Dealers keep asking us for a robot that inspects indoor medium-voltage switchgear, so that nobody has to walk the aisle with a torch and a thermometer. It runs on a rail in front of the cabinets, reads meters, lamps and temperatures, and presses a discharge sensor against the doors with 15 N. We'd build about 120 a year. Each comes with enough rail for two cabinets, so at least 1.4 m of travel. Longer rows will follow, with bends of 300 mm radius, and there it should manage 0.8 m/s.

The rail's underside is 2.45 m above the floor and its middle is 350 mm from the doors. The ceiling is at 2.97 m. A duct 500 mm wide crosses the row and comes down to 100 mm above the rail, so nothing can hang from the ceiling there. The cameras must look squarely at anything from 0.5 to 1.7 m above the floor, and also turn to the aisle and the floor. Drawn up, the robot may hang at most 800 mm below the rail, because breaker trolleys pass under it. It carries 2.5 kg of sensors, runs on our 24 V DC, 300 W supply, and needs IP42 because pipes drip. People share the aisle: it mustn't trap fingers, they must be able to stop it by hand, and a power cut mustn't drop anything.

Dealers' fitters hang it and repair it, so keep the robot under 25 kg and let them change the whole head on site with hand tools. Parts should cost under €5,000 with the rail, and all tooling under €100,000. We're a small machine builder with two fitters, so there's no time for hand-finished bodywork.

**Design reasoning**

**What the aisle asks for**

The hard case is the sensor's 15 N push with the head right down. It acts 2,264 mm under the rail: 15 × 2.264 = 34 N·m of roll. The second case is hoisting. Tubes, head, pods and 2.5 kg of payload come to about 11.5 kg, or 113 N.

**Going down 1.3 m under a low ceiling**

Hung 800 mm low, with lenses 195 mm above its foot, the robot must lower them from 1.845 to 0.5 m, by 1,345 mm. A rigid mast through the carriage would rise more than 700 mm above the rail, and the ceiling is about 460 mm over it. Bare ropes fit, but the head would swing away from the door: 15 N against 83 N of head, pods and payload, on 1,345 mm of rope, gives about 240 mm. So ropes carry the weight and a telescope carries the side load.

Few long tubes don't fit. An 800 mm hang, less 138 mm for carriage and winch and 235 mm for the head, leaves 427 mm. Three sliding tubes would need 1,345 / 3 + 90 = 538 mm each; four would only just fit. I use one fixed and seven sliding tubes, 328 mm long, from 80 down to 38 mm square with 2 mm walls. They give 1,600 mm of lift and a hang of only 702 mm. The price is seven joints, each with play.

Overlap follows the moment: 124 mm at the top joint, 80 mm at the last. At the top, 27 N·m over 98 mm between bush centres puts about 277 N on the upper bush; at the last joint it is 7 N·m over 44 mm, or 160 N. The tubes are 6063-T6 extrusions, hard anodised, in acetal half-bushes round their stiff corners. Two sprung plungers in each joint push it onto its thick halves with 30 N each. Only the fixed tube's top and the last tube's foot are machined to fit, so no extruded face needs a close tolerance.

**A winch whose ropes stay put**

The smallest tube is 34 mm inside and the ropes leave the drum 30 mm apart, so they can't wander. On a fixed drum they would move 21.5 mm over 7.2 turns. The drum therefore slides on a ball spline, and an M36 × 3 screw shifts it one groove each turn.

A servo with a 60:1 worm reducer gives 10 N·m. On a 35.5 mm rope radius that is 282 N against the 113 N needed. A spur reducer would rest on its brake alone in a power cut; this worm locks itself, so no second brake is needed.

**Holding on to the rail, also in a bend**

A rigid carriage with rollers 200 mm apart would jam in a 300 mm bend, as its rollers couldn't turn with the rail. Two swivelling bogies avoid that. Their guide rollers need about 0.18 mm of play a side in the bend and have 0.3 mm. The carriage's middle still stands 17 mm off the bend, so the drive wheel's tyre reaches 27 mm from the rail's middle; the rail reaches 40 mm.

Four load rollers run on the rail's lower flange. The robot's 216 N and the drive wheel's 270 N hold them down, but at 32 mm from the middle that resists only 486 × 0.032 = 15.6 N·m of roll. Counter-rollers under the flange, two on each side, take the rest of the 34 N·m. Each bogie turns in a crossed roller ring, which sees about 17 N·m.

Driving a load roller would leave it 54 N of weight to grip with. Instead a 65 mm tyre is sprung against the rail's underside. The 100 W servo and 10:1 reducer turn it at 300 rpm, or 1.02 m/s, with 85 N of pull. That needs a friction of 0.31, or 0.43 once 2 mm of wear has cut the wheel's pressure to 200 N; the grip is to be tested.

**Hanging around the duct**

One post stands on each side of the duct, with 556 mm clear between post and brace. An angle ties their feet. The rail runs on 858 mm past the second post. With the robot and its payload at that end, the far post is pushed up with 240 × 679 / 642 = 254 N, less its share of the rail's weight.

**Turning and touching**

Pan covers ±180° and tilt ±90°. Both use the same stepper, steel worm and 60-tooth bronze wheel, which saves a second set of parts. The 3.6° lead angle locks them without a brake. Each gives 4 N·m; all 2.5 kg of payload, 50 mm off the axis, would need 1.2 N·m. The push loads the two pan bearings with 2.7 N·m, or about 390 N each over 7 mm.

The sensor leaves the back of the head on a two-stage actuator, pointing where the cameras look. Its line crosses the pan axis, so the push doesn't turn the head. A contact blocks the outward drive at 15 N.

**Bodywork and the tooling money**

The rear cover repeats the front one, and the head's two shells are alike. Six moulds in ABS V0 then make twelve large covers a robot. Walls are 3 mm with 0.6° of draft, and edges where mould halves shut lean 3.5°. Each pod layer and mask is needed only once a robot, so these are printed in PA12, as are the side housings. Most plates are laser cut, most brackets milled, shafts and hubs turned. The acetal plungers, pegs and pads run to thousands a year and are moulded.

Motors, reducers, ball spline, bearings, rollers, cameras, screen, drives and computer are bought.

**Power, leads and stopping**

Four conductors in the rail bring 24 V and data, so there is no battery to carry. A spring reel pays a cable out inside the telescope, a slip ring passes the pan axis, and the pods' leads run through the hollow tilt shaft.

Two stop buttons, on the head's back and under the screen, and a soft sensing edge round the neck each cut all five drives. Until the head is back up, travel is held to 0.2 m/s and 35 N.

**Building and mending it**

The tubes are nested from the smallest outwards, then frame and winch go on. Ropes and cable are pulled out at the mast's foot, where the ferrules and the plug are fitted in the open. The pan spindle goes up into the last tube and takes two screws. To change the head, a fitter lowers it fully, so that the other tubes hang clear on their own pads and can't slide down onto hands, reaches the same two screws with a short hex key, then frees plug and ropes. The head's shells open with the pods on. The robot runs onto the rail from one end.

**Check against the brief**

- Travel of 1.4 m: met, 1.64 m between buffers.
- 0.8 m/s: met on the straight, 1.02 m/s with the head up; to be tested in bends.
- 300 mm bends: missed as drawn, by the collector's bracket. The rollers fit, and each bogie turns 19.5°. Where a bend curves towards the doors, the bogie plates would swing about 2 mm into square corners on the drive's hood. These corners are slanted, and a plate passes them with (100 − 57) × 0.9428 − 18 × 0.3333 − 33 = 1.5 mm to spare. The corner of the rocker's tail is cut with them: a plate would pass 1.2 mm from a full one, too near for the hood's 1.6 mm wall. Beside the rocker's fork 4.6 mm are left. Where a bend curves the other way, the collector's bracket passes 2.9 mm from the hood. Towards the doors, though, the bracket's outer corner swings out to 66 × 0.9428 + 65 × 0.3333 = 83.9 mm, and the front brow begins at 84 mm; the bogie's play of about 0.2 mm there lets them touch. That end of the bracket must become 5 mm shorter, which leaves 84 − 66 × 0.9428 − 60 × 0.3333 = 1.8 mm.
- Lens height of 0.5 to 1.7 m: met, 0.34 to 1.94 m. Aisle and floor: met by pan and tilt.
- Meters, lamps and temperatures: to be tested; both cameras must focus at 350 − 49 = 301 mm.
- Hang of 800 mm: met, 702 mm.
- Doors at 350 mm: met, the sensor reaches 385 mm. The turning pods sweep about 232 mm.
- 15 N push: to be tested. I estimate 4 mm of bend, and no lasting bend below 80 N.
- 500 mm duct: met, 556 mm clear. Ceiling: missed so far; the posts end 3 mm under it, but their ceiling brackets are still to be designed, to suit what the ceiling is made of. The second post's must hold 240 + 254 = 494 N, besides rail, hanger and the sensor's push.
- 2.5 kg payload: met by lift and tilt torque.
- 24 V, 300 W: met by estimate, as long as travel and lift don't run together. One main motor takes 125 W at 80 % efficiency; electronics, head and steppers take about 123 W, so 248 W in all. Both motors at once would make it 373 W, so the controller must lock one out.
- IP42: missed so far. Seals, gutter and labyrinths are in place, but the slot in the drive's hood leaves √(20.5² + 28.9²) − 32.5 = 2.9 mm before and behind the tyre, where a 1 mm wire gets in. Soft lips must close these gaps before the test.
- Fingers: missed so far; the sensing edge is to be tested, and the rollers on the rail aren't guarded from above. Each bogie needs a guard over them that also reaches down to the rail before and behind them, where a hand lying on it would be run over; its clearance in bends has to be worked out. The probe, drawing in with up to 50 N, closes to 1 mm from the head's back; a rod 24 mm longer would leave fingers 25 mm.
- Stop by hand: met, with two buttons in series. With only the one on the head's back, one would have to reach round the head while the screen faces the aisle. The second sits under the screen, 1.77 m above the floor when the head is up.
- Power cut: met by the worms and brakes.
- 25 kg: 22 kg by estimate, but 24.5 kg with the payload, which is too close to call; to be weighed. Rail and hanger add 13 kg.
- Head change with hand tools: to be tested; the ring round the neck leaves the key 27 mm beside each screw.
- €5,000 and €100,000: not costed; parts, moulds and extrusion dies need quotes before release. Shared covers and shared worm drives serve both.
- No hand-finished bodywork: not shown; samples must tell whether the printed covers take paint without sanding.

Weak spots: a hand can push the lowered head through 50 to 80 mm of joint play; if trials show that it doesn't settle back, the plungers need stiffer springs. The low travel force and speed depend on drive settings, so the travel drive must become one with safety-rated limits for both. The switch that lifts these limits once the head is up must be safety-rated too; drive and switch will cost more. Both have still to be picked and given room, so safe travel past people is missed so far. The pivot rings' moment rating needs confirming. The edges of the hanger's long steel pieces are brushed by hand. The ceiling brackets, the rollers' guards, the shorter end of the collector's bracket, the hood's lips, the longer probe rod and the safety-rated drive and switch aren't in the model below yet, and all of them hold up its release.

design.py (build123d, millimetres) builds the pieces and their assembly, and ends with product, the parts list, where each made piece names the folder of its shop programs. Its other words: bodies: what moves as one, the first standing still; joins: how the copies of a body hold; joints: a tree, each at 0 in the pose drawn; stops: copies that meet at the end of a range; couples: gears, screws, belts and cables; followers: pushed along until they touch; springs: their two ends; cables: drawn only; order: each copy with the way it comes from, and how far; show: about six seconds of the product at work; stands: false if it is held, hung or bolted down; mounted: what a wall, door or bench holds; yearly: how many are made in a year; spec: the ratings, loads, sizes and flows of such a product; drives: what moves each axis; tools: tool points with their payload. Part 1 of 5:

FILE: design.py
"""Rail-mounted switchgear inspection robot: travel, rope lift in a telescope, pan, tilt and a discharge probe."""
import math
from functools import cache

from build123d import *


RIGHT, BACK, UP = Vector(1, 0, 0), Vector(0, 1, 0), Vector(0, 0, 1)
LEFT, FRONT, DOWN = -RIGHT, -BACK, -UP
PITCH = {3: 0.5, 4: 0.7, 5: 0.8, 6: 1, 8: 1.25}
CLEAR = {3: 3.4, 4: 4.5, 5: 5.5, 6: 6.6, 8: 9}
TIGHT = 0.02  # taken off a hole that a bearing or dowel is pressed into
SINK = 2.25  # a countersink for ISO 10642, in thread diameters
LEAD_IN, DOWEL_D = 0.5, 4
DOWEL_SLIP = 4.03  # reamed in the piece that goes on over two dowels; the play takes up the scatter of their distance


def pair(x, *rest):
    return [(-x, *rest), (x, *rest)]


def four(x, y):
    return [(i * x, j * y) for i in (-1, 1) for j in (-1, 1)]


def polar(across, count, start=45):
    turns = [math.radians(start + 360 * k / count) for k in range(count)]
    return [(across / 2 * math.cos(t), across / 2 * math.sin(t)) for t in turns]


def sleeve(bore, outside, length):
    return [(bore / 2, 0, 0.3), (outside / 2, 0, 0.3), (outside / 2, length, 0.3), (bore / 2, length, 0.3)]


# Heights above the head's lowest point, with the lift drawn in; the rail hangs about 2.45 m above the room's floor
RAIL_Z, BODY_Z, TILT_Z = 702, 352, 142

# Rail, from the middle of its underside
RAIL_FROM, RAIL_TO = -1250, 750  # ends
RAIL_W, RAIL_H, RAIL_FLANGE, RAIL_WEB = 80, 56, 6, 30
RAIL_HALF = [(20.5, 0), (20.5, 2), (23.5, 2), (23.5, 0), (RAIL_W / 2, 0), (RAIL_W / 2, RAIL_FLANGE), (RAIL_WEB / 2, RAIL_FLANGE),
             (RAIL_WEB / 2, 52), (36, 52), (36, 45), (RAIL_W / 2, 45), (RAIL_W / 2, RAIL_H), (4.2, RAIL_H), (4.2, 52), (11, 52), (11, 44)]
RAIL_LIPS = [(-15, 48), (-19, 48), (-19, 44.2), (-17, 44.2), (-17, 45.7), (-15, 45.7), (-15, 16.3), (-17, 16.3), (-17, 17.8), (-19, 17.8), (-19, 14), (-15, 14)]
RAIL_OUTLINE = RAIL_HALF + [(-y, z) for y, z in RAIL_HALF[:6:-1]] + RAIL_LIPS + [(-y, z) for y, z in RAIL_HALF[6::-1]]
RAIL_VOID = [(-12, 6), (-4.5, 6), (-4.5, 14), (4.5, 14), (4.5, 6), (12, 6), (12, 41), (4.5, 41), (4.5, 33), (-4.5, 33), (-4.5, 41), (-12, 41)]
END_SCREWS_Z, END_THREAD, END_T, BUFFER_Z, BUFFER_D, BUFFER_L = (9.5, 37.5), 14, 10, -29, 25, 40  # a buffer meets a pivot housing over its whole height
FEED_Y, FEED_WINDOW, FEED_SCREWS = -19, (16, 34), [(-13.5, -12), (-13.5, 12)]  # the window keeps the end plate clear of the conductors
TAGS_X, TAG_Y = range(-848, 700, 450), -22
STRIP_Z, POLE_PITCH, COPPER_W, COPPER_T, COPPER_Y = 31, 6.5, 4, 1.5, -17.75
POLES = [STRIP_Z + (k - 1.5) * POLE_PITCH for k in range(4)]
POLE_GROOVE = [(-23, -1.3), (-18.6, -1.3), (-18.6, -2.05), (-17, -2.05), (-17, 2.05), (-18.6, 2.05), (-18.6, 1.3), (-23, 1.3)]
STRIP_OUTLINE = [(-15, 45.5), (-15, 16.5), (-16.8, 16.5), (-16.8, 18), (-23, 18), *[(y, z + pole) for pole in POLES for y, z in POLE_GROOVE], (-23, 44), (-16.8, 44), (-16.8, 45.5)]

# Hanger, from the rail's top: a post on each side of the duct overhead, and the outrigger bolted to both
RAIL_TOP = RAIL_Z + RAIL_H
STRUT, STRUT_T, STRUT_SLOT, SLOT_PITCH = 41, 2, (28, 9), 50
POST_X, POST_L, BRACE_L, BRACE_LEAN, BRACE_Z = -108, 461, 300, 22, 194  # posts and brace end at the ceiling
POSTS_X = (-750, POST_X)
ANGLE, ANGLE_T, UPRIGHT_Z, UPRIGHT_L, UPRIGHT_BOLTS = 40, 4, 44, 168, (80, 130)
OUTRIGGER_FROM, OUTRIGGER_TO, OUTRIGGER_MITRE = -772, -87, 33
CLAMP_W, CLAMP_H, CLAMP_FOOT, CLAMP_WALL, CLAMP_FACE, CLAMP_SCREW_X, CLAMP_BOLT_Z = 36, 30, 10, 8, STRUT_T - STRUT / 2, 9, 22
CLAMPS_X = (*POSTS_X, -5, 408)

# Bogies
BOGIE_X, BOGIE_Z, BOGIE_L, BOGIE_W, BOGIE_T = 100, RAIL_Z - 12, 66, 120, 8
LOAD_D, LOAD_W, GUIDE_D, GUIDE_W, GUIDE_X = 32, 12, 19, 8, 25
GUIDE_PLAY = 0.3  # a side; it lets the bogie through a bend of 300 mm radius
LOAD_Z, GUIDE_Y = RAIL_Z + RAIL_FLANGE + LOAD_D / 2, (RAIL_W + GUIDE_D) / 2 + GUIDE_PLAY
COUNTER_D, COUNTER_W, COUNTER_Y, COUNTER_PLAY, COUNTER_PIN = 16, 8, 34, 0.1, (5, 35)  # under the flange, against roll and pitch
COUNTER_Z = RAIL_Z - COUNTER_PLAY - COUNTER_D / 2
POST_W, POST_T, POST_H, POST_Y, POST_SCREW_X = 24, 12, 38, 48, 7
PIVOT_D, PIVOT_OUTSIDE, PIVOT_W, INNER_SHOULDER, OUTER_SHOULDER = 30, 55, 10, 37, 47
PIVOT_PCD, PIVOT_SEAT, PIN_PCD, PIN_HEAD, PIN_L, PIN_RECESS = 66, 22, 20, 5, 26.8, 2
PIVOT_PIN = [(0, 0), (INNER_SHOULDER / 2, 0, 0.5), (INNER_SHOULDER / 2, PIN_HEAD), (PIVOT_D / 2 - 0.01, PIN_HEAD), (PIVOT_D / 2 - 0.01, PIN_L, 0.5), (0, PIN_L)]
PIVOT_HOUSING = [((PIVOT_OUTSIDE + TIGHT) / 2, 0, 0.5), (39, 0, 0.5), (39, 26, 1), (OUTER_SHOULDER / 2, 26, 0.5), (OUTER_SHOULDER / 2, PIVOT_SEAT), ((PIVOT_OUTSIDE + TIGHT) / 2, PIVOT_SEAT)]
PIVOT_SPACER = sleeve(PIVOT_D + 0.2, INNER_SHOULDER, 10)
PIVOT_RING = sleeve(OUTER_SHOULDER, PIVOT_OUTSIDE - 0.2, PIVOT_SEAT - PIVOT_W)

# Carriage plate and travel drive
PLATE_Z, PLATE_T, PLATE_L, PLATE_W = 652, 6, 297, 200
PLATE_TOP = PLATE_Z + PLATE_T
PLATE_CORNER = [(103, PLATE_W / 2, 6), (103, 113.6, 2), (133, 105.3, 60), (PLATE_L / 2 - 1, 92.8, 4)]  # it follows the covers, 3.2 inside them
ROOF_SEAL_T, ROOF_SEAL_W = 5, 8  # foam tape round the plate's edge, which the covers squeeze by a third; front and rear, the brows' shelves lie on it
WHEEL_WINDOW = [(33, -12, 2), (33, 12, 2), (25, 12, 1), (25, 91, 4)]  # too close round wheel and motor for a finger
WHEEL_D, WHEEL_W, HUB_D = 65, 20, 49
WHEEL_Z, TYRE = RAIL_Z - WHEEL_D / 2, sleeve(HUB_D, WHEEL_D, WHEEL_W)
WHEEL_HUB = [(5, 0, 0.5), (HUB_D / 2, 0, 0.5), (HUB_D / 2, WHEEL_W, 0.5), (19, WHEEL_W, 0.5), (19, 17), (5, 17, 0.5)]
GEAR_FRAME, GEAR_PILOT, GEAR_PCD, GEAR_SHAFT = 42, 26, 36, 10  # 42 mm planetary reducer
WHEEL_KEYWAY = (3, GEAR_SHAFT / 2 + 1.4)
ROCKER_Y, ROCKER_T, ROCKER_TAIL_T, SPRING_X, TAIL_Z = 11.5, 8, 16, 45, 12.5
TAIL_TOP, TAIL_HOLE = 17.5, 7.5  # 6 under the head of the spring guide, so that the wheel follows the rail for 2.8 more
ROCKER_PIVOT = (-44, 18.5)  # close under the rail, so that the wheel's pull changes its pressure little
ROCKER_OUTLINE = [(-22, -21, 4), (22, -21, 4), (22, TAIL_Z, 6), (54, TAIL_Z, 1), (54, TAIL_TOP, 1), (34, TAIL_TOP, 7), (25, 21, 7), (-22, 21, 10), (-36, 26.5, 10), (-52, 26.5, 7), (-52, 10.5, 7), (-22, -2, 7)]
SPRING_Y, SPRING_OD, SPRING_WIRE, SPRING_COILS, SPRING_FREE = ROCKER_Y + ROCKER_TAIL_T / 2, 16, 2, 6.5, 39  # it presses the wheel on with 270 N, and with 200 N after 2 mm of wear
SPRING_FITTED = WHEEL_Z + TAIL_Z - PLATE_TOP
FORK_AT, FORK_L, FORK_W, FORK_SCREW_Y = (ROCKER_PIVOT[0], ROCKER_Y + ROCKER_T / 2), 14, 24, 8
HOOD_PLAN = [(37, -15, 3), (37, 1, 2), (57, 1, 3), (57, 18, 3), (52.4, 31, 3), (27, 31, 2), (27, 94, 5)]  # it keeps drips and dust out of the wheel's window; the slanted corners clear the bogie plates in a bend
TAIL_CUT = [(57, -2), (57, 20), (49.2, 20)]  # off the rocker's tail, along the hood's slanted corner
HOOD_H, HOOD_WALL, HOOD_SLOT, HOOD_SCREWS, HOOD_LUG_T, SEAL_T, SEAL_GAP = 42, 1.6, (41, WHEEL_W + 1.6), pair(32, 80) + [(0, -20)], 4, 1, 0.7
COLLECTOR_X, COLLECTOR_Y, COLLECTOR_T, COLLECTOR_H, COLLECTOR_W, COLLECTOR_SCREW_X = -40, -63, 3, 59, 50, 15  # on the right bogie, so that it follows a bend
READER_AT, READER_SCREW_Y, PLATE_CABLE_HOLE, BUSH_D = (50, -38), 14, (130, -46), 20  # the supply's plug passes the hole
SUPPLY_D, DRIVE_CABLE_D, HEAD_CABLE_D = 7, 6, 5
BROW_SCREWS, BOSS_SCREWS = four(75, 76), four(140, 12)

# Winch
DRUM_D, DRUM_FROM, DRUM_L, ROPE_D, ROPE_X, GROOVE_PITCH, GROOVE_DEPTH, GROOVE_ROOT = 70, -18, 68, 2.5, 15, 3, 1, 0.6
ROPE_R = 35.5  # to the rope's middle, as it lies in the groove
WINCH_Y, WINCH_Z = -ROPE_R, 607
SPLINE_D, SLEEVE_D, SLEEVE_L, SLEEVE_KEY = 20, 35, 60, 4  # ball spline, size 20
DRUM = [(SLEEVE_D / 2, 0, 0.5), (DRUM_D / 2, 0, 1.5), (DRUM_D / 2, DRUM_L, 1.5), (SLEEVE_D / 2, DRUM_L, 0.5)]
GROOVE_START, DRUM_KEYWAY, DRUM_PCD = -2 * GROOVE_PITCH, SLEEVE_D / 2 + 2, 48
ROPE_TURNS = (9.5, 9.75)  # from where each rope leaves to its ferrule; the lift pays out 7.2
FERRULE_D, FERRULE_L, ROPE_SLOT, ANCHOR_R = 5.4, 7, 2.8, 31
KEEPER_D, KEEPER_R, KEEPER_ANGLES, KEEPER_SEAT = 6, 40.3, (75, 200, 310), 7  # rods half a millimetre off the ropes; they also line the brackets up
DRUM_CAP = [(11, -4), (17.45, -4, 0.5), (17.45, 0), (30, 0), (30, 3, 0.3), (11, 3)]
TRAVERSE_D, TRAVERSE_PITCH, TRAVERSE_FLANGE, TRAVERSE_END = 36, GROOVE_PITCH, 5, 43  # M36 x 3
TRAVERSE_SCREW = [(13, -4, 0.5), (17.45, -4, 0.5), (17.45, 0), (31, 0), (31, TRAVERSE_FLANGE, 0.5), (18, TRAVERSE_FLANGE), (18, TRAVERSE_END, 1.8), (13, TRAVERSE_END, 0.5)]
TRAVERSE_RELIEF = (32, TRAVERSE_FLANGE, 10)
NUT_L, NUT_THREAD, NUT_PCD, NUT_D, NUT_RECESS = 35, 16, 52, 62, 1.5
TRAVERSE_NUT = [(19, 0, 0.5), (NUT_D / 2 - 0.02, 0, 0.5), (NUT_D / 2 - 0.02, 6, 0.5), (22, 6), (22, NUT_L, 0.5), (18, NUT_L), (18, NUT_L - NUT_THREAD), (19, NUT_L - NUT_THREAD)]
BRACKET_T, BRACKET_FACES, BRACKET_FRONT, BRACKET_TOP_Y, BRACKET_FOOT_Y = 12, (-44, 93.5), -81, (-72, 68), (-34, 66)
BRACKETS_X = (BRACKET_FACES[0] - BRACKET_T / 2, BRACKET_FACES[1] + BRACKET_T / 2)
NUT_SEAT, LIFT_MOTOR_X = BRACKET_FACES[1] + NUT_RECESS, BRACKET_FACES[0] - BRACKET_T
LIFT_GEAR_W, LIFT_PILOT, LIFT_PILOT_H, LIFT_PCD, LIFT_BORE, LIFT_KEY_L = 50, 45, 3, 55, 11, 32  # hollow-shaft worm reducer, size 25

# Frame
DECK_Z, DECK_T, BASE_Z, BASE_T, BASE_W = 561, 6, 357, 6, 196
DECK_TOP, BASE_TOP = DECK_Z + DECK_T, BASE_Z + BASE_T
TRAY_X, TRAY_FROM, TRAY_TO, TRAY_T, TRAY_FLANGE = 75, -24, 96, 2, 20
TRAY_SCREWS = [(x, y) for x in (-64, 64) for y in (4, 80)]
TRAY_MID = ((TRAY_FROM + TRAY_TO) / 2, 478)
MAIN_BOARD, MAIN_HOLES, COMPUTER_HOLES, BOARD_T, STANDOFF_L = (110, 130), four(50, 60), four(40, 45), 1.6, 8
DRIVES_AT, MODEM_AT, UNIT_SCREW_X, FLOOR_SCREWS = pair(34, -66), (0, 68), 20, four(45, 90)
DECK_CABLE_HOLE, DECK_SEAT = (81, 58), 3
MAGNET_Y, MAGNET_D, MAGNET_T, HOLDER_W, HOLDER_H, HOLDER_T, HOLDER_PEG_Z = -9, 6, 3, 24, 16, 3, -12.5  # in the top of the roped tube; the top switch senses it through the deck
TOP_SWITCH_X, TOP_SWITCH_H, TOP_SWITCH_SCREWS = (-22, 6), 5.5, [(-18, MAGNET_Y), (-9, MAGNET_Y)]
SLACK_SCREWS, SLACK_ROLLER_Z = [(-ROPE_X, 20), (-ROPE_X, 32)], 12
REEL_X, REEL_D, REEL_FROM, REEL_TO, REEL_SCREWS, GUIDE_AT, GUIDE_HOLE = 40, 80, 11.5, 45.5, [(48, 18), (48, 39)], (0, 10), 16
TRAY_WAY, TRAY_WAY_D = (60, 30), 26
PANEL_W, PANEL_H, PANEL_FOOT, PANEL_TOP_X, PANEL_FEET = 104, 208, 15, 44, pair(30, 9.5)

# Telescope: one fixed tube and seven that slide. Each joint's overlap suits its moment: at the lowered head the probe's 15 N bend it 4 mm, and 80 N from any side leave it straight
TUBES, TUBE_W, TUBE_R, TUBE_STEP, TUBE_T, TUBE_L, TUBE_Z = 8, 80, 27, 6, 2, 328, 235  # inner tubes
FIXED_Z = DECK_Z + DECK_SEAT - TUBE_L
OVERLAPS = (124, 114, 104, 96, 89, 84, 80)  # fully lowered, from the top joint down
STROKES = [TUBE_L - overlap - (FIXED_Z - TUBE_Z) * (k == 0) for k, overlap in enumerate(OVERLAPS)]
TUBE_FLAT, TUBE_GAP, TUBE_PLAY, TUBE_COAT = TUBE_W - 2 * TUBE_R, TUBE_STEP / 2 - TUBE_T, 0.3, 0.05  # room on each face for the hard anodising
# Each joint runs in two bushes, round the inner tube's top and in the outer one's foot, which bear on the stiff corners. A bush has a thick half, on the side that
# the probe loads, and a thin one, whose sheet is picked to leave the play in that lot of extrusions
THICK_BUSH, THIN_BUSH, BUSH_H, BUSH_WRAP, BUSH_NOTCH = TUBE_GAP - 2 * TUBE_COAT, TUBE_GAP - TUBE_PLAY, 22, 60, (14, 13)
FOOT_BUSHES_Z, TOP_BUSH_Z = (2, 2, 2, 2, 2, 2, 12), TUBE_L - 2 - BUSH_H  # the last one clears the spindle's screws
PEG_D, PEG_FIT, PEG_L, PEG_PROUD, BUSH_PEG_X, BUSH_PEG_Z = 4, 0.09, 1.9, 0.6, 9, 4.5
# In each thin half's notch a plunger holds the joint on the thick halves with 30 N. That takes the play up to 3 N m, and the head still sinks by its weight
PLUNGER_Z, PLUNGER_D, STEM_D, STEM_HOLE, WAVE_SPRING, SPRING_SEAT, SEAT_DEPTH = 16.5, 11.9, 4, 4.3, (9, 12), 12.3, 1.1
PLUNGER_YIELD = 0.6  # its head sinks into the spring's seat, further than tubes, bushes and plunger scatter together
PLUNGER_HUB = SEAT_DEPTH + TUBE_PLAY - PLUNGER_YIELD
PLUNGER = [(0, -PEG_L), (STEM_D / 2, -PEG_L), (STEM_D / 2, -PLUNGER_HUB), (4.3, -PLUNGER_HUB), (4.3, 0), (PLUNGER_D / 2, 0), (PLUNGER_D / 2, THIN_BUSH, 0.4), (0, THIN_BUSH)]
# A joint opens until its pads meet, and closes until the stops on the inner tube's foot lie in the notches of the outer one's
PAD_W, PAD_T, PAD_Z, PEG_AT = 24, 0.8, 24, 8.5
PEGS = [(-PEG_AT, -PEG_AT), (PEG_AT, PEG_AT)]
CLOSER_D, CLOSER_T, CLOSER_Z, CLOSER_ASIDE, NOTCH_W = 8, TUBE_STEP / 2, 4.5, 6.5, 9
# The fixed tube's top is milled to fit the deck, and its collar is slit and drawn shut on it
SPIGOT_CUT, SPIGOT_L, SPIGOT_PLAY, COLLAR_PLAY, COLLAR_HOLE, SLIT_X, PINCH_AT, PINCH_THREAD = 0.4, 4, 0.05, 0.2, 5, (6, 9), (14, 45.5, 346.5), 18
PINCH_NOTCH, PINCH_FLOOR, PINCH_NOTCH_R = 11.5, 41.7, 2.2
COLLAR_D, COLLAR_Z, COLLAR_PCD, COLLAR_FLAT, TUBE_SCREW_Z, TUBE_SCREW_HOLE = 104, 341, 92, 50.2, 346, 4.2  # the tips of two screws in the collar pin the fixed tube
LIFT = 1600

# Pan and tilt; worm drives are measured from the plate that carries them
HEAD_DECK_Z, HEAD_DECK_T, HEAD_DECK_W, HOUSING_D, HOUSING_RECESS = 207.5, 6, 90, 64, 2
HEAD_DECK_TOP = HEAD_DECK_Z + HEAD_DECK_T
HOUSING_Z = HEAD_DECK_TOP - HOUSING_RECESS
SPINDLE_Z, SPINDLE_SCREW_Z, SHAFT_D, SHAFT_BORE = HEAD_DECK_Z - 37, 5.5, 20, 13
SOCKET_D, SOCKET_L, SOCKET_PLAY = 34.6, 45, 0.04  # bored in the foot of the last tube
SPINDLE = [(6.3, 0, 0.3), (10, 0, 0.7), (10, 41.5), (15, 41.5, 0.5), (15, 64.5), ((SOCKET_D - SOCKET_PLAY) / 2, 64.5), ((SOCKET_D - SOCKET_PLAY) / 2, 108, 1), (6.3, 108, 1)]  # M20 x 1 at the foot
FERRULE_X, ROPE_SHOULDER, EQUALISER_OD, EQUALISER_WIRE, EQUALISER_COILS, EQUALISER_FREE, EQUALISER_FITTED = 13.3, 94, 6.4, 1.1, 5, 14.5, 13.5
NECK_D, NECK_FLOOR = 90, 9.5  # a disc under the tubes' feet, which sheds drips into the gutter
NECK_PLATE = [(15.05, 0, 0.3), (16.75, 0), (16.75, 5.5), (NECK_D / 2, 5.5, 0.3), (NECK_D / 2, NECK_FLOOR, 1), (15.05, NECK_FLOOR, 0.5)]
EDGE_BORE, EDGE_D, EDGE_H = 96, 114, 12  # a soft sensing edge round the neck: a finger meets it 20 mm before the tubes close on the disc
GUTTER_H, GUTTER_WALL, GUTTER_BORE, GUTTER_DAM, GUTTER_LUG_T, GUTTER_SCREWS = 29.5, 2, HOUSING_D + 0.6, 16, 3, [(-50, 37), (50, -37)]
GUTTER = [(GUTTER_BORE / 2, 0), (EDGE_D / 2, 0), (EDGE_D / 2, GUTTER_H), (EDGE_BORE / 2, GUTTER_H), (EDGE_BORE / 2, GUTTER_H - GUTTER_WALL), (EDGE_D / 2 - GUTTER_WALL, GUTTER_H - GUTTER_WALL),
          (EDGE_D / 2 - GUTTER_WALL, GUTTER_WALL), (GUTTER_BORE / 2 + GUTTER_WALL, GUTTER_WALL), (GUTTER_BORE / 2 + GUTTER_WALL, GUTTER_DAM), (GUTTER_BORE / 2, GUTTER_DAM)]
SPOUT_FROM, SPOUT_WAY, SPOUT_D, SPOUT_BORE, SPOUT_L = Vector(40, 31, 5.4), BACK.rotate(Axis.X, -3), 9, 6, 80  # it drains the gutter through the rear mask
PAN_HOUSING, PAN_PCD = [(21 - TIGHT / 2, 0, 0.5), (HOUSING_D / 2 - 0.02, 0, 0.5), (HOUSING_D / 2 - 0.02, 17, 1), (19, 17, 0.3), (19, 14), (21 - TIGHT / 2, 14)], 53
PAN_SPACER = [(10.05, 0, 0.3), (16.75, 0, 0.3), (16.75, HOUSING_Z - HEAD_DECK_Z, 0.3), (10.05, HOUSING_Z - HEAD_DECK_Z, 0.3)]
KEY_W, KEY_L, KEY_DEPTH, NUT_THREAD_L, THREAD_RELIEF = 4, 14, 2, 8, (18.4, 2)
HUB_KEYWAY = SHAFT_D / 2 + KEY_W - KEY_DEPTH + 0.2
MODULE, WHEEL_TEETH, WORM_D, WORM_L, FACE_W, BACKLASH, WORM_X, WORM_Z = 1, 60, 16, 24, 10, 0.08, 38.1, 24
HELIX = math.degrees(math.asin(MODULE / WORM_D))
WORM_LEAD = math.pi * MODULE / math.cos(math.radians(HELIX))
WHEEL_R = WHEEL_TEETH * WORM_LEAD / math.tau
WORM_WHEEL = [(10, 0, 0.3), (11.75, 0), (11.75, 1), (15, 1, 0.5), (15, 19), (WHEEL_R + MODULE, 19), (WHEEL_R + MODULE, 29), (10, 29, 0.5)]
WORM_FAR, WORM_NEAR, NEAR_WALL, FAR_WALL, MOUNT_L = -20, 27, 7, 8, 24
FAR_SEAT, NEAR_SEAT = 19, 22  # the far bearing passes freely through the near one's seat
JOURNAL_R = 4.004  # 8 k5
WORM_CHAMFER = 2.5  # to below the root, so that the thread ends blunt
WORM = [(0, -26), (JOURNAL_R, -26, 0.5), (JOURNAL_R, WORM_FAR), (5.5, WORM_FAR), (5.5, -12), (9, -12, WORM_CHAMFER), (9, 12, WORM_CHAMFER), (5.5, 12), (5.5, WORM_NEAR), (JOURNAL_R, WORM_NEAR), (JOURNAL_R, WORM_NEAR + NEAR_WALL, 0.3), (3, WORM_NEAR + NEAR_WALL), (3, 44, 0.5), (0, 44)]
WORM_ROOT_W, WORM_START = WORM_LEAD / 2 - 2.5 * MODULE * math.tan(math.radians(20)), -4.5 * WORM_LEAD
WORM_FOOT, WORM_SCREWS, STEPPER, STEPPER_PILOT, STEPPER_HOLES = 5, [(57, -10), (57, 14)], 42, 22, four(15.5, 15.5)  # NEMA 17
WORM_DOWELS, SIDE_DOWELS_Y = [(57, -22), (57, 22)], (-15, 15)
FLAG_R, SENSOR_SCREWS = 24, [(-36, -5), (-36, 5)]
VANE_T, VANE_H, VANE_SCREWS = 2, 10, polar(39, 3, 30)[:2]  # half a circle, so that the sensor tells on which side of home the axis stands
TILT_STOP, STOP_PIN_D, STOP_PIN_R, STOP_FINGER_X = 95, 5, 21, -82.5
STOP_PIN_TURN = math.radians(TILT_STOP) + math.asin(STOP_PIN_D / STOP_PIN_R)
STOP_PINS = pair(STOP_PIN_R * math.sin(STOP_PIN_TURN), -STOP_PIN_R * math.cos(STOP_PIN_TURN))
SIDE_X, SIDE_T, SIDE_W, SIDE_FOOT, SIDE_SCREWS_Y = 86, 10, 128, -42, (-35, 35)
SIDE_MID, SIDE_OUT, SIDE_TOP = SIDE_X + SIDE_T / 2, SIDE_X + SIDE_T, HEAD_DECK_Z - TILT_Z
SHELL_TOP_SCREWS, SHELL_POST_L, SHELL_FOOT_SCREWS, SHELL_STANDOFF_L = four(66, 38), 35, four(33, 16), 10  # clear of the pods, so that the head opens with them on
HEAD_TRAY_SCREWS_Z = (-34, 45)
TILT_END, POD_PLATE_X, POD_PLATE_T, POD_PCD = 126, 118, 3, 46
TILT_SHAFT = [(6.5, -TILT_END, 0.5), (10, -TILT_END, 0.7), (10, -SIDE_X), (11.75, -SIDE_X), (11.75, SIDE_X - 29), (10, SIDE_X - 29), (10, TILT_END, 0.7), (6.5, TILT_END, 0.5)]
TILT_KEYS_X, PAN_KEY_Z = (-105, 105, 72), 23
POD_HUB = [(10, 0, 0.3), (11.75, 0), (11.75, 4), (17, 4, 0.5), (17, 19), (28, 19, 0.5), (28, 25, 0.5), (10, 25, 0.5)]
HEAD_TRAY_WAYS = [(110, 16, 39), (80, 16, -90)]  # width, height, z
HEAD_TRAY_FLOOR, HEAD_BOARD, HEAD_HOLES, HEAD_BOARD_Z = -128.8, (140, 100), four(65, 45), -25
NETWORK_Z, NETWORK_SCREWS = (-45, 0), [(-18, -40), (18, -5)]

# Plugs, from the middle of each board
MAIN_PLUGS = {"supply": (-32, 54), "travel drive": (-44, -48), "lift drive": (-18, -48), "head": (4, 56), "top switch": (24, 56), "slack switch": (-14, 57), "reader": (38, 46),
              "right obstacle": (46, 30), "left obstacle": (46, 14), "rear lights": (46, -2), "front lights": (-30, -60), "computer": (8, -56), "modem": (32, -56)}
HEAD_PLUGS = {"slip ring": (0, 42), "pan motor": (-36, 42), "pan home": (28, 42), "tilt home": (46, 42), "screen": (60, 12), "tilt motor": (48, -42),
              "right pod": (22, -42), "floor sensor": (1, -42), "left pod": (-22, -42), "stop button": (-44, -42), "neck edge": (-18, 42), "probe": (-9, -32), "network": (-38, -30), "front stop button": (-60, 14)}
LIGHT_PLUGS = pair(104, 0)

# Body covers, from the body's underside; the rear cover repeats the front one
WALL, SEAM, PILOT, BOSS_D, DRAFT = 3, 0.3, 2.3, 6, 0.6
SLOPE, PARTING_Y = math.tan(math.radians(DRAFT)), 10  # the forms run on behind the parting
SHUT_OFF = 3.5  # the lean of each edge along which a mould's halves shut on each other
SHUT_SLOPE = math.tan(math.radians(SHUT_OFF))
BODY_W, BODY_D, FRONT_R, FLANK_R, CORNER_R, BODY_BLEND = 172, 132, 450, 1000, 66, 5
SHELF_BLEND = 0.8  # at the root of the brow's shelf
BODY_FRONT = [(76, 2, 12), (176, 82), (176, 170), (152, 315), (146, 409, 16), (114, 409, 24), (63, 356, 118)]
BODY_SIDE = [(115, -2), (134, 70), (134, 320), (124, 420)]
BROW_BACK, DECK_H = 84, PLATE_TOP - BODY_Z
BROW_LINE = [(0, 276), (34, 284), (84, 299), (128, 310), (200, 322)]
BAND_LINE = [(0, 185), (22, 180), (59, 163), (105, 141), (145, 123), (200, 112)]
CHEEK_LINE = [(64, -5), (63, 22), (65, 45), (75, 57), (104, 67), (144, 78), (200, 103)]
EYE_BARS = [[(41, 246), (83, 261.5, 200), (123, 273.5), (123, 283.5), (83, 271.5, 200), (41, 256)],
            [(43, 190), (53, 190), (53, 222, 6), (83, 233.5, 200), (124, 246), (124, 256), (83, 243.5, 200), (43, 228.5, 15)]]
MOUTH_Z, MOUTH = 102.5, [(-25.5, 111), (0, 136), (29, 107), (145, 106), (145, 102), (27, 102), (0, 128.5), (-22, 107.5)]
EYE_Z, LIGHT_Y, LIGHT_BOARD, LIGHT_HOLES = 245, 108, (240, 56), pair(90, -22) + pair(30, 22)
LINK_PITCH, LINK_W, LINK_T, LUG_T, LUG_W = 24, 9, 2, 2.4, 18
# Links across the seams: x, z, and how far each lies in front of the middle
BROW_LINKS, BAND_LINKS, CHEEK_LINKS = pair(55, 289, 112), pair(55, 164, 112) + pair(135, 127, 88), pair(130, 74, 90)
CHEEK_SCREW, CHEEK_SEAT = (80, 27), 108
BOSS_ROOT, BOSS_BLEND = 146, 15
BOSS_ROWS = [(188, 172, 18), (200, 182, 19.5), (220, 190, 22), (260, 193, 27), (282, 188, 29.5), (293, 179, 31), (299, 168, 31.5)]  # z, outer x, half width
BOSS_FRONT = [(-30, 298, 16), (-17, 190, 12), (17, 190, 12), (30, 298, 16)]
BOSS_NOSE, BOSS_NOSE_W, NOSE_BLEND = [(160, 270, 7), (214, 266, 7), (198, 210, 20), (180, 194, 7), (160, 194, 7)], 36, 6
BOSS_SEAL_X, BOSS_SEAL_Z, BOSS_SEAL_T = (148, 156), 284, 1.2  # over its shoulders, under the covers
EYE_OF_BOSS, BOSS_DROOP = (204, 0, 231), 16

# Head covers, from the tilt axis
HEAD_TOP, HEAD_FOOT, HEAD_D, HEAD_W = 110, -140, 107, 103
HEAD_CORNER = [(57, HEAD_D, 14), (HEAD_W - 75 * SLOPE, 75, 18)]
MASK_LINE, MASK_BACK = [(97, 115), (97, 102), (52, 71), (52, 18), (95, -47), (95, -110), (53, -145)], 68
MASK_LINKS = pair(68, 82, 85) + pair(82, -119, 76)
SCREEN_Z, SCREEN, SCREEN_HOLES, SCREEN_BACK, STOP_Z = -12, (88, 156), four(35, 90), 98, -45
FRONT_STOP_Z = -119.5  # between the screen's plate and the head's floor
HEAD_BLEND, HUB_OPENING, NECK_OPENING, SEAM_TAPE = 5, 35.4, EDGE_D - 0.6, 0.45  # foam tape lies in the seams that drips fall on

# Right pod, from the middle of the tilt axis; rows: z, inner x, outer x, half depth
POD_ROWS = [(-130, 113, 163, 59), (-60, 107, 179, 73), (0, 106, 185, 77), (60, 106, 184, 71), (110, 108, 179, 57), (165, 114, 170, 36)]
POD_MID, POD_BAND, POD_WALL = 142, (133, 151), 2.5
POD_ENDS, POD_BLEND = [(95, -120), (200, -120), (200, 155), (163, 155, 12), (95, 96)], 2
POD_COVER_SCREWS, POD_FRAME_SCREWS, POD_SEAT_T = pair(20, 119) + pair(40, -104), pair(26, 88) + pair(28, -80), 4.5
POD_WINDOW = [(-47, 42, 4), (47, 42, 4), (44, 103, 42), (-44, 103, 42)]
TURRETS, TURRET_FROM, TURRET_TO = [(53, 48), (-45, 36)], 50, 79  # z, diameter
CAMERA_SCREWS, LAMP_SCREWS = [(18, 44), (36, 62)], [(26, -52), (38, -38)]
RADAR_SCREWS, RADAR_FACE, RADAR_Y, RADAR_Z = pair(7, 88), 170, (-12, 12), (79, 99)  # behind the window, looking along the rail

# Probe, from the tilt axis: it leaves the back of the head, where both cameras see its spot, and reaches 385 from the mast
PROBE_Z, PROBE_STAGE, PROBE_W, PROBE_CASE, PROBE_NOSE_D, PROBE_SLEEVE_D, PROBE_ROD_D = -104, 130, 22, (-62, 102), 20, 16, 10  # two stages
PROBE_BACK, PROBE_D, PROBE_L, PROBE_SCREWS = HEAD_D + 1, 50, 17, pair(6, -50) + pair(6, 22)
LEAD_TUBE_X, LEAD_TUBE_D, LEAD_TUBE_WALL, LEAD_TUBE_FROM, PROBE_LEAD_D = 19, 12.4, 1.2, -36, 2.5  # it stores the sensor's coiled lead
LEAD_TUBE_SCREWS = [(LEAD_TUBE_X, -28), (LEAD_TUBE_X, 22)]


# ---------------------------------------------------------------- features

def facing(point, way, x_dir=None):
    """A place whose z axis points that way."""
    return Plane(point, x_dir=x_dir or (BACK if abs(Vector(way).X) > 0.9 else RIGHT), z_dir=way).location


def outline(points):
    """A sketch through corners (u, v), or (u, v, radius)."""
    with BuildSketch() as sketch:
        with BuildLine():
            Polyline([p[:2] for p in points], close=True)
        make_face()
        for p in points:
            if len(p) > 2:
                fillet(sketch.vertices().sort_by_distance((*p[:2], 0))[0], p[2])
    return sketch.sketch


def rounded(w, h, r, at=(0, 0)):
    with BuildSketch() as sketch:
        with Locations(at):
            RectangleRounded(w, h, r)
    return sketch.sketch


def grown(sketch, by):
    with BuildSketch() as larger:
        add(sketch)
        offset(amount=by, kind=Kind.INTERSECTION)
    return larger.sketch


def slab(sketch, axis, start, end, mode=Mode.ADD):
    """Extrudes along X (sketch in y, z), Y (in x, z) or Z (in x, y)."""
    plane, way = {"X": (Plane.YZ, RIGHT), "Y": (Plane.XZ, BACK), "Z": (Plane.XY, UP)}[axis]
    return extrude(Pos(way * start) * (plane * sketch), end - start, dir=way, mode=mode)


def drafted(sketch, true_at, back, front, grows=False, mode=Mode.ADD, angle=DRAFT):
    """Along Y, from back to front, with the sketch's size at y = true_at; it shrinks toward the front, or grows."""
    with BuildPart() as prism:
        slab(sketch, "Y", front, back)
        draft([face for face in prism.faces() if abs(face.normal_at().Y) < 0.5], Plane.XZ.offset(-true_at), -angle if grows else angle)
    return add(prism.part, mode=mode)


def block(xs, ys, zs, mode=Mode.ADD):
    with Locations((sum(xs) / 2, sum(ys) / 2, sum(zs) / 2)):
        Box(abs(xs[1] - xs[0]), abs(ys[1] - ys[0]), abs(zs[1] - zs[0]), mode=mode)


def rods(points, way, d, length, mode=Mode.ADD):
    with Locations(*[facing(p, way) for p in points]):
        Cylinder(d / 2, length, align=(Align.CENTER, Align.CENTER, Align.MIN), mode=mode)


def holes(points, way, d, depth):
    rods(points, way, d, depth, Mode.SUBTRACT)


def tapped(points, way, d, depth):
    """A blind thread, with its core hole three pitches deeper."""
    holes(points, way, d, depth)
    holes(points, way, d - PITCH[d], depth + 3 * PITCH[d])


def countersunk(points, way, d, depth):
    holes(points, way, CLEAR[d], depth)
    with Locations(*[facing(p, way) for p in points]):
        Cone(SINK * d / 2, CLEAR[d] / 2, (SINK * d - CLEAR[d]) / 2, align=(Align.CENTER, Align.CENTER, Align.MIN), mode=Mode.SUBTRACT)


def lead_in(point, way, d):
    with Locations(facing(point, way)):
        Cone(d / 2 + LEAD_IN, d / 2, LEAD_IN, align=(Align.CENTER, Align.CENTER, Align.MIN), mode=Mode.SUBTRACT)


def chamfered(profile):
    """Corners (r, z) or (r, z, chamfer), with the chamfers worked out."""
    points = []
    for before, p, after in zip(profile[-1:] + profile, profile, profile[1:] + profile[:1]):
        ways = [(Vector(q[:2]) - Vector(p[:2])).normalized() for q in (before, after)]
        points += [(p[0] + w.X * p[2], p[1] + w.Y * p[2]) for w in ways] if len(p) > 2 else [p]
    return points


def turned(profile, mode=Mode.ADD):
    revolve(Plane.XZ * outline(chamfered(profile)), Axis.Z, mode=mode)


def relief(d, z0, z1, outside=40):
    turned([(d / 2, z0), (outside / 2, z0), (outside / 2, z1), (d / 2, z1)], Mode.SUBTRACT)


def helical_groove(root_r, top_r, root_w, flank, lead, start, turns):
    """A right-hand groove, turn by turn."""
    top_w = root_w + 2 * (top_r - root_r) * math.tan(math.radians(flank))
    section = Plane.XZ * outline([(root_r, -root_w / 2), (top_r, -top_w / 2), (top_r, top_w / 2), (root_r, root_w / 2)])
    one = sweep(section, Edge.make_helix(lead, lead, root_r), is_frenet=True, mode=Mode.PRIVATE)
    for k in range(turns):
        add(Pos(0, 0, start + k * lead) * one, mode=Mode.SUBTRACT, clean=False)


def keyseat_outline(z):
    return rounded(KEY_W, KEY_L, KEY_W / 2 - 0.001, (0, z))


def keyseat(z):
    slab(keyseat_outline(z), "X", SHAFT_D / 2 - KEY_DEPTH, SHAFT_D / 2, Mode.SUBTRACT)


def keyway(width, reach, length):
    block((0, reach), (-width / 2, width / 2), (0, length), Mode.SUBTRACT)


def at_z(points, z):
    return [(x, y, z) for x, y in points]


def at_y(points, y):
    return [(x, y, z) for x, z in points]


def at_x(points, x):
    return [(x, y, z) for y, z in points]


def shifted(points, u, v):
    return [(a + u, b + v) for a, b in points]


# ---------------------------------------------------------------- body covers

def mirrored(points):
    return [(-p[0], *p[1:]) for p in points[::-1] if p[0]] + list(points)


@cache
def body_form(inset=0):
    """The front half of the body's outside, or what lies that far inside it."""
    with BuildSketch() as plan:
        with Locations((0, PARTING_Y)):
            Rectangle(4 * BODY_W, 2 * BODY_W, align=(Align.CENTER, Align.MAX))
        with Locations(Location((0, FRONT_R - BODY_D))):
            Circle(FRONT_R - inset, mode=Mode.INTERSECT)
        for side in (-1, 1):
            with Locations(Location((side * (FLANK_R - BODY_W), PARTING_Y), 90)):
                Circle(FLANK_R - inset, mode=Mode.INTERSECT)
        fillet([v for v in plan.vertices() if abs(v.X) > BODY_W / 2 and v.Y < -BODY_D / 2], CORNER_R - inset)
    front, side = (grown(view, -inset) if inset else view for view in (outline(mirrored(BODY_FRONT)), outline(mirrored(BODY_SIDE))))
    with BuildPart() as form:
        slab(plan.sketch, "Z", -10, 430)
        drafted(front, -BASE_W / 2, 2 * PARTING_Y, -140, mode=Mode.INTERSECT)
        slab(side, "X", -200, 200, Mode.INTERSECT)
        if inset in (0, WALL):
            fillet([edge for edge in creases(form.part, 25) if edge.center().Y < PARTING_Y - 1], BODY_BLEND - inset)
    return form.part


def creases(part, angle):
    """The edges at which two faces meet more sharply than that."""
    sides = {}
    for face in part.faces():
        for edge in face.edges():
            sides.setdefault(edge, []).append(face.normal_at(edge @ 0.5))
    return sorted((edge for edge, normals in sides.items() if len(normals) == 2 and normals[0].get_angle(normals[1]) > angle), key=lambda edge: edge.center().X)


def on_face(part, edge):
    return part.shell().distance_to(edge @ 0.5) < 0.001


def body_parting():
    """What lies in front of the covers' rear edges, seen from the side."""
    ramp = BROW_BACK - 14
    return outline([(-200, -30), (-SEAM / 2, -30), (-SEAM / 2, DECK_H), (-ramp, DECK_H + ramp * SHUT_SLOPE), (-BROW_BACK, DECK_H + 10), (-BROW_BACK, 440), (-200, 440)])


@cache
def body_shell():
    """The front half of the wall, open at the top behind the brow."""
    with BuildPart() as shell:
        add(body_form())
        add(body_form(WALL), mode=Mode.SUBTRACT)
        slab(body_parting(), "X", -200, 200, Mode.INTERSECT)
    return shell.part


def seamed(points, corners, lean, mode):
    """Cuts along a seam. Toward the front it leans that way (x, z), for draft on both covers."""
    with BuildSketch() as sketch:
        with BuildLine():
            Spline(points)
            Polyline(points[-1], *corners, points[0])
        make_face()
    way = Vector(SHUT_SLOPE * lean[0], -1, SHUT_SLOPE * lean[1])
    return extrude(Pos(FRONT * LIGHT_Y - way * 140) * (Plane.XZ * sketch.sketch), 200, dir=way, mode=mode)


def above(line, lift, lean, mode):
    points = [(x, z + lift) for x, z in mirrored(line)]
    seamed(points, [(points[-1][0], 440), (points[0][0], 440)], (0, lean), mode)


def cheek_area(grow, mode):
    points = [(x - grow, z + grow) for x, z in CHEEK_LINE]
    return seamed(points, [(points[-1][0], -30), (points[0][0], -30)], (-1, 1), mode)


def cone(point, d, length, grows=True, mode=Mode.ADD):
    """A drafted post from that point toward the front."""
    with Locations(facing(point, FRONT)):
        Cone(d / 2, d / 2 + length * SLOPE * (1 if grows else -1), length, align=(Align.CENTER, Align.CENTER, Align.MIN), mode=mode)


def bosses(form, spots):
    """Cored screw bosses (x, z, y) that grow inward from a front wall."""
    with BuildPart() as posts:
        for x, z, y in spots:
            cone((x, -y, z), BOSS_D, 40)
            cone((x, -y, z), PILOT + 0.1, 40, False, Mode.SUBTRACT)
        add(form, mode=Mode.INTERSECT)
    add(posts.part)


def link_ends(links, side):
    return [(x, z + side * LINK_PITCH / 2, y) for x, z, y in links]


def light_bosses(z):
    return [(x, z + dz, LIGHT_Y) for x, dz in LIGHT_HOLES]


def mouth_turn():
    return Pos(0, 0, MOUTH_Z) * Rot(0, 180, 0) * Pos(0, 0, -MOUTH_Z)


def stroke(points, play, grows, mode=Mode.ADD):
    """A light's outline, through the wall."""
    return drafted(grown(outline(points), play) if play else outline(points), -120, -92, -136, grows, mode)


LUG_Y = BROW_SCREWS[1][1]
LUG_TOP = DECK_H + LUG_T + (PLATE_W / 2 - LUG_Y + 18) * SLOPE  # under the screw's head
CHIN_BOSSES = pair(CHEEK_SCREW[0] - LINK_PITCH, CHEEK_SCREW[1], CHEEK_SEAT)


@cache
def make_brow(drilled=True):
    x, tip, edge = BROW_SCREWS[-1][0], LUG_Y - 7, PLATE_W / 2
    under = lambda y: DECK_H + (edge - y) * SLOPE
    with BuildPart() as shelf:
        slab(outline([(-tip, under(tip)), (-tip, under(tip) + LUG_T), (-140, 2 * under(tip) - under(140) + LUG_T), (-140, under(140))]), "X", -120, 120)
        lug = [(x - LUG_W / 2 - 1, -95), (x - LUG_W / 2, -tip), (x + LUG_W / 2, -tip), (x + LUG_W / 2 + 1, -95), (100, -95), (102, -140)]
        slab(outline(mirrored(lug)), "Z", 0, 400, Mode.INTERSECT)
        add(body_form(WALL / 2), mode=Mode.INTERSECT)
    ledge = shelf.part
    with BuildPart() as brow:
        add(body_shell())
        above(BROW_LINE, SEAM, 1, Mode.INTERSECT)
        bosses(body_form(WALL / 2), link_ends(BROW_LINKS, 1))
        add(ledge)
        fillet([edge for edge in creases(brow.part, 25) if on_face(ledge, edge) and on_face(body_form(WALL), edge)], SHELF_BLEND)
        if drilled:
            holes([(x, y, DECK_H) for x, y in BROW_SCREWS if y < 0], UP, CLEAR[4], 4)
    return brow.part


def boss_notch():
    """For the side bosses; from the ends of their round corners it opens toward the rear."""
    (top_y, top, top_r), (foot_y, foot, foot_r) = BOSS_FRONT[:2]
    over, under = (lambda y: top + (y - top_y - top_r) * SHUT_SLOPE), (lambda y: foot - (y - foot_y - foot_r) * SHUT_SLOPE)
    notch = [(top_y, over(top_y), top_r), (foot_y, under(foot_y), foot_r), (PARTING_Y, under(PARTING_Y)), (PARTING_Y, over(PARTING_Y))]
    slab(grown(outline(notch), 0.4), "X", -200, 200, Mode.SUBTRACT)


@cache
def make_face_shell():
    with BuildPart() as face:
        add(body_shell())
        above(BAND_LINE, SEAM, -1, Mode.INTERSECT)
        above(BROW_LINE, 0, 1, Mode.SUBTRACT)
        bosses(body_form(WALL / 2), light_bosses(EYE_Z) + link_ends(BROW_LINKS, -1) + link_ends(BAND_LINKS, 1))
        for bar in EYE_BARS:
            add(stroke(bar, 0.15, False, Mode.SUBTRACT).mirror(Plane.YZ), mode=Mode.SUBTRACT)
        boss_notch()
    return face.part


def neck_opening(mode=Mode.SUBTRACT):
    rods([(0, 0, -40)], UP, COLLAR_D + 1, 50, mode)


@cache
def make_band(drilled=True):
    with BuildPart() as band:
        add(body_shell())
        above(BAND_LINE, 0, -1, Mode.SUBTRACT)
        add(cheek_area(SEAM, Mode.SUBTRACT).mirror(Plane.YZ), mode=Mode.SUBTRACT)
        bosses(body_form(WALL / 2), light_bosses(MOUTH_Z) + link_ends(BAND_LINKS, -1) + link_ends(CHEEK_LINKS, 1) + CHIN_BOSSES)
        neck_opening()
        add(mouth_turn() * stroke(MOUTH, 0.15, True, Mode.SUBTRACT), mode=Mode.SUBTRACT)
        if drilled:
            holes([(x, y, 0) for x, y in FLOOR_SCREWS if y < 0], UP, CLEAR[4], 6)
    return band.part


def cheek_well(mode=Mode.SUBTRACT):
    x, z = CHEEK_SCREW
    rods([(x, -CHEEK_SEAT, z)], FRONT, 3.2, WALL, mode)
    cone((x, -CHEEK_SEAT - WALL, z), 7.5, 30, mode=mode)


@cache
def make_right_cheek():
    x, z = CHEEK_SCREW
    with BuildPart() as well:
        cone((x, -CHEEK_SEAT, z), 11, 30)
        add(body_form(WALL / 2), mode=Mode.INTERSECT)
    well_wall = well.part
    with BuildPart() as cheek:
        add(body_shell())
        cheek_area(0, Mode.INTERSECT)
        bosses(body_form(WALL / 2), link_ends(CHEEK_LINKS[1:], -1))
        add(well_wall)
        cheek_well()
    return cheek.part


@cache
def make_cover_link():
    with BuildPart() as link:
        slab(rounded(LINK_PITCH + LINK_W, LINK_W, 3), "Z", 0, LINK_T)
        holes(pair(LINK_PITCH / 2, 0, 0), UP, 3.2, LINK_T)
    return link.part


@cache
def make_left_cheek():
    with BuildPart() as cheek:
        add(make_right_cheek())
        mirror(about=Plane.YZ, mode=Mode.REPLACE)
    return cheek.part

def light_guide(strokes, rim, grows):
    """Strokes that stand flush in the wall, on a rim that is bonded behind it."""
    with BuildPart() as flange:
        slab(rim, "Y", -200, -80)
        add(body_form(WALL), mode=Mode.INTERSECT)
    for points in strokes:
        stroke(points, 0, grows)
    add(body_form(), mode=Mode.INTERSECT)
    add(flange.part)
    add(body_form(WALL + 1.5), mode=Mode.SUBTRACT)


@cache
def make_right_eye():
    with BuildPart() as eye:
        light_guide(EYE_BARS, outline([(39, 187), (56, 187), (56, 219), (126, 243), (126, 287), (83, 275), (39, 259)]), False)
    return eye.part


@cache
def make_left_eye():
    with BuildPart() as eye:
        add(make_right_eye())
        mirror(about=Plane.YZ, mode=Mode.REPLACE)
    return eye.part


@cache
def make_mouth_light():
    with BuildPart() as light:
        light_guide([MOUTH], grown(outline(MOUTH), 2), True)
    return light.part


def boss_eye():
    return facing(EYE_OF_BOSS, RIGHT.rotate(Axis.Y, BOSS_DROOP))


def boss_form(inset=0):
    with BuildPart() as form:
        loft([Pos(0, 0, z) * rounded(2 * (x - inset), 2 * (half - inset), BOSS_BLEND - inset).face() for z, x, half in BOSS_ROWS])
        slab(grown(outline(BOSS_FRONT), -inset) if inset else outline(BOSS_FRONT), "X", BOSS_ROOT - inset, 220, Mode.INTERSECT)
    return form.part


@cache
def make_side_boss():
    outside, room = boss_form(), boss_form(WALL)
    with BuildPart() as nose:
        slab(outline(BOSS_NOSE), "Y", -BOSS_NOSE_W / 2, BOSS_NOSE_W / 2)
        fillet(nose.edges().filter_by(Plane.XZ), NOSE_BLEND)
        slab(grown(outline(BOSS_FRONT), -1), "X", 100, 220, Mode.INTERSECT)
    with BuildPart() as boss:
        add(outside)
        add(nose.part)
        add(room, mode=Mode.SUBTRACT)
        extrude(boss_eye() * Pos(0, 0, -18) * rounded(25, 37, 7), 8)  # the sensor's seat
        block((130, BOSS_SEAL_X[0]), (-19, 19), (DECK_H - PLATE_T - 6, DECK_H - PLATE_T))
        holes([(x, y, DECK_H) for x, y in BOSS_SCREWS if x > 0], DOWN, CLEAR[4], 15)
        extrude(boss_eye() * Pos(0, 0, 1) * rounded(22.4, 34.4, 6), -17, mode=Mode.SUBTRACT)
        extrude(boss_eye() * rounded(14, 24, 4), -30, mode=Mode.SUBTRACT)
    return boss.part


# ---------------------------------------------------------------- head covers

@cache
def head_form(inset=0):
    """The front half."""
    flank = [(x, -y, r) for x, y, r in HEAD_CORNER] + [(HEAD_W + PARTING_Y * SLOPE, PARTING_Y)]
    plan = outline(mirrored(flank))
    top, foot = HEAD_TOP - inset, HEAD_FOOT + inset
    with BuildPart() as form:
        slab(grown(plan, -inset) if inset else plan, "Z", -200, 200)
        slab(outline([(PARTING_Y / 2, top + PARTING_Y / 2 * SLOPE), (-120, top - 120 * SLOPE), (-120, foot + 120 * SLOPE), (PARTING_Y / 2, foot - PARTING_Y / 2 * SLOPE)]), "X", -200, 200, Mode.INTERSECT)
        fillet([edge for edge in creases(form.part, 25) if edge.center().Y < 0], HEAD_BLEND - inset)
    return form.part


def mask_area(grow, mode):
    area = outline(MASK_LINE + [(-x, z) for x, z in MASK_LINE[::-1]])
    drafted(grown(area, grow) if grow else area, -HEAD_D, grow - MASK_BACK, -130, True, mode, SHUT_OFF)


def head_openings(mode=Mode.SUBTRACT):
    """For the tilt shaft, the neck and the floor sensor."""
    rods([(-200, 0, 0)], RIGHT, HUB_OPENING, 400, mode)
    rods([(0, 0, 0)], UP, NECK_OPENING, 200, mode)
    rods([(0, 0, 0)], DOWN, 29, 200, mode)


@cache
def make_head_shell(drilled=True):
    with BuildPart() as shell:
        add(head_form())
        add(head_form(WALL), mode=Mode.SUBTRACT)
        block((-200, 200), (-SEAM / 2, 200), (-200, 200), Mode.SUBTRACT)
        mask_area(SEAM, Mode.SUBTRACT)
        bosses(head_form(WALL / 2), link_ends(MASK_LINKS, -1))
        head_openings()
        if drilled:
            holes([(x, y, 0) for x, y in SHELL_TOP_SCREWS if y < 0], UP, CLEAR[4], 200)
            holes([(x, y, 0) for x, y in SHELL_FOOT_SCREWS if y < 0], DOWN, CLEAR[4], 200)
    return shell.part


def mask(spots=()):
    add(head_form())
    add(head_form(WALL), mode=Mode.SUBTRACT)
    mask_area(0, Mode.INTERSECT)
    bosses(head_form(WALL / 2), link_ends(MASK_LINKS, 1) + list(spots))


@cache
def make_screen_mask():
    with BuildPart() as front:
        mask([(x, SCREEN_Z + z, SCREEN_BACK) for x, z in SCREEN_HOLES])
        slab(rounded(*SCREEN, 1, (0, SCREEN_Z)), "Y", -200, 0, Mode.SUBTRACT)
        holes([(0, 0, FRONT_STOP_Z)], FRONT, 22.4, 200)
    return front.part


@cache
def make_rear_mask():
    spout = SPOUT_FROM + SPOUT_WAY * (HEAD_D - SPOUT_FROM.Y) + UP * (HEAD_DECK_TOP - TILT_Z)
    with BuildPart() as rear:
        mask()
        holes([(0, 0, STOP_Z)], FRONT, 22.4, 200)
        for (x, y, z), d in (((0, 0, PROBE_Z), PROBE_NOSE_D + 0.4), ((LEAD_TUBE_X, 0, PROBE_Z), LEAD_TUBE_D + 0.6), (spout, SPOUT_D + 1)):
            holes([(-x, 0, z)], FRONT, d, 200)
            lead_in((-x, WALL - HEAD_D, z), FRONT, d)
        for k in range(11):  # vents, too narrow for a 1 mm wire
            slab(rounded(60, 0.9, 0.4, (0, 4 * k - 10)), "Y", -200, 0, Mode.SUBTRACT)
    return rear.part


# ---------------------------------------------------------------- pods

@cache
def pod_form(inset=0):
    sections = []
    for z, inner, outer, half in POD_ROWS:
        points = []
        for k in range(20):
            across, deep = math.sin(k * math.tau / 20), -math.cos(k * math.tau / 20)
            reach = (outer - POD_MID if across > 0 else POD_MID - inner) - inset
            points.append((POD_MID + reach * math.copysign(abs(across) ** 0.9, across), (half - inset) * math.copysign(abs(deep) ** 0.9, deep), z))
        sections.append(Face(Wire([Edge.make_spline(points, periodic=True, parameters=list(range(21)))])))
    with BuildPart() as form:
        loft(sections)
        slab(grown(outline(POD_ENDS), -inset) if inset else outline(POD_ENDS), "Y", -100, 100, Mode.INTERSECT)
        if not inset:
            fillet(creases(form.part, 25), POD_BLEND)
    return form.part


@cache
def pod_shell():
    with BuildPart() as shell:
        add(pod_form())
        add(pod_form(POD_WALL), mode=Mode.SUBTRACT)
    return shell.part
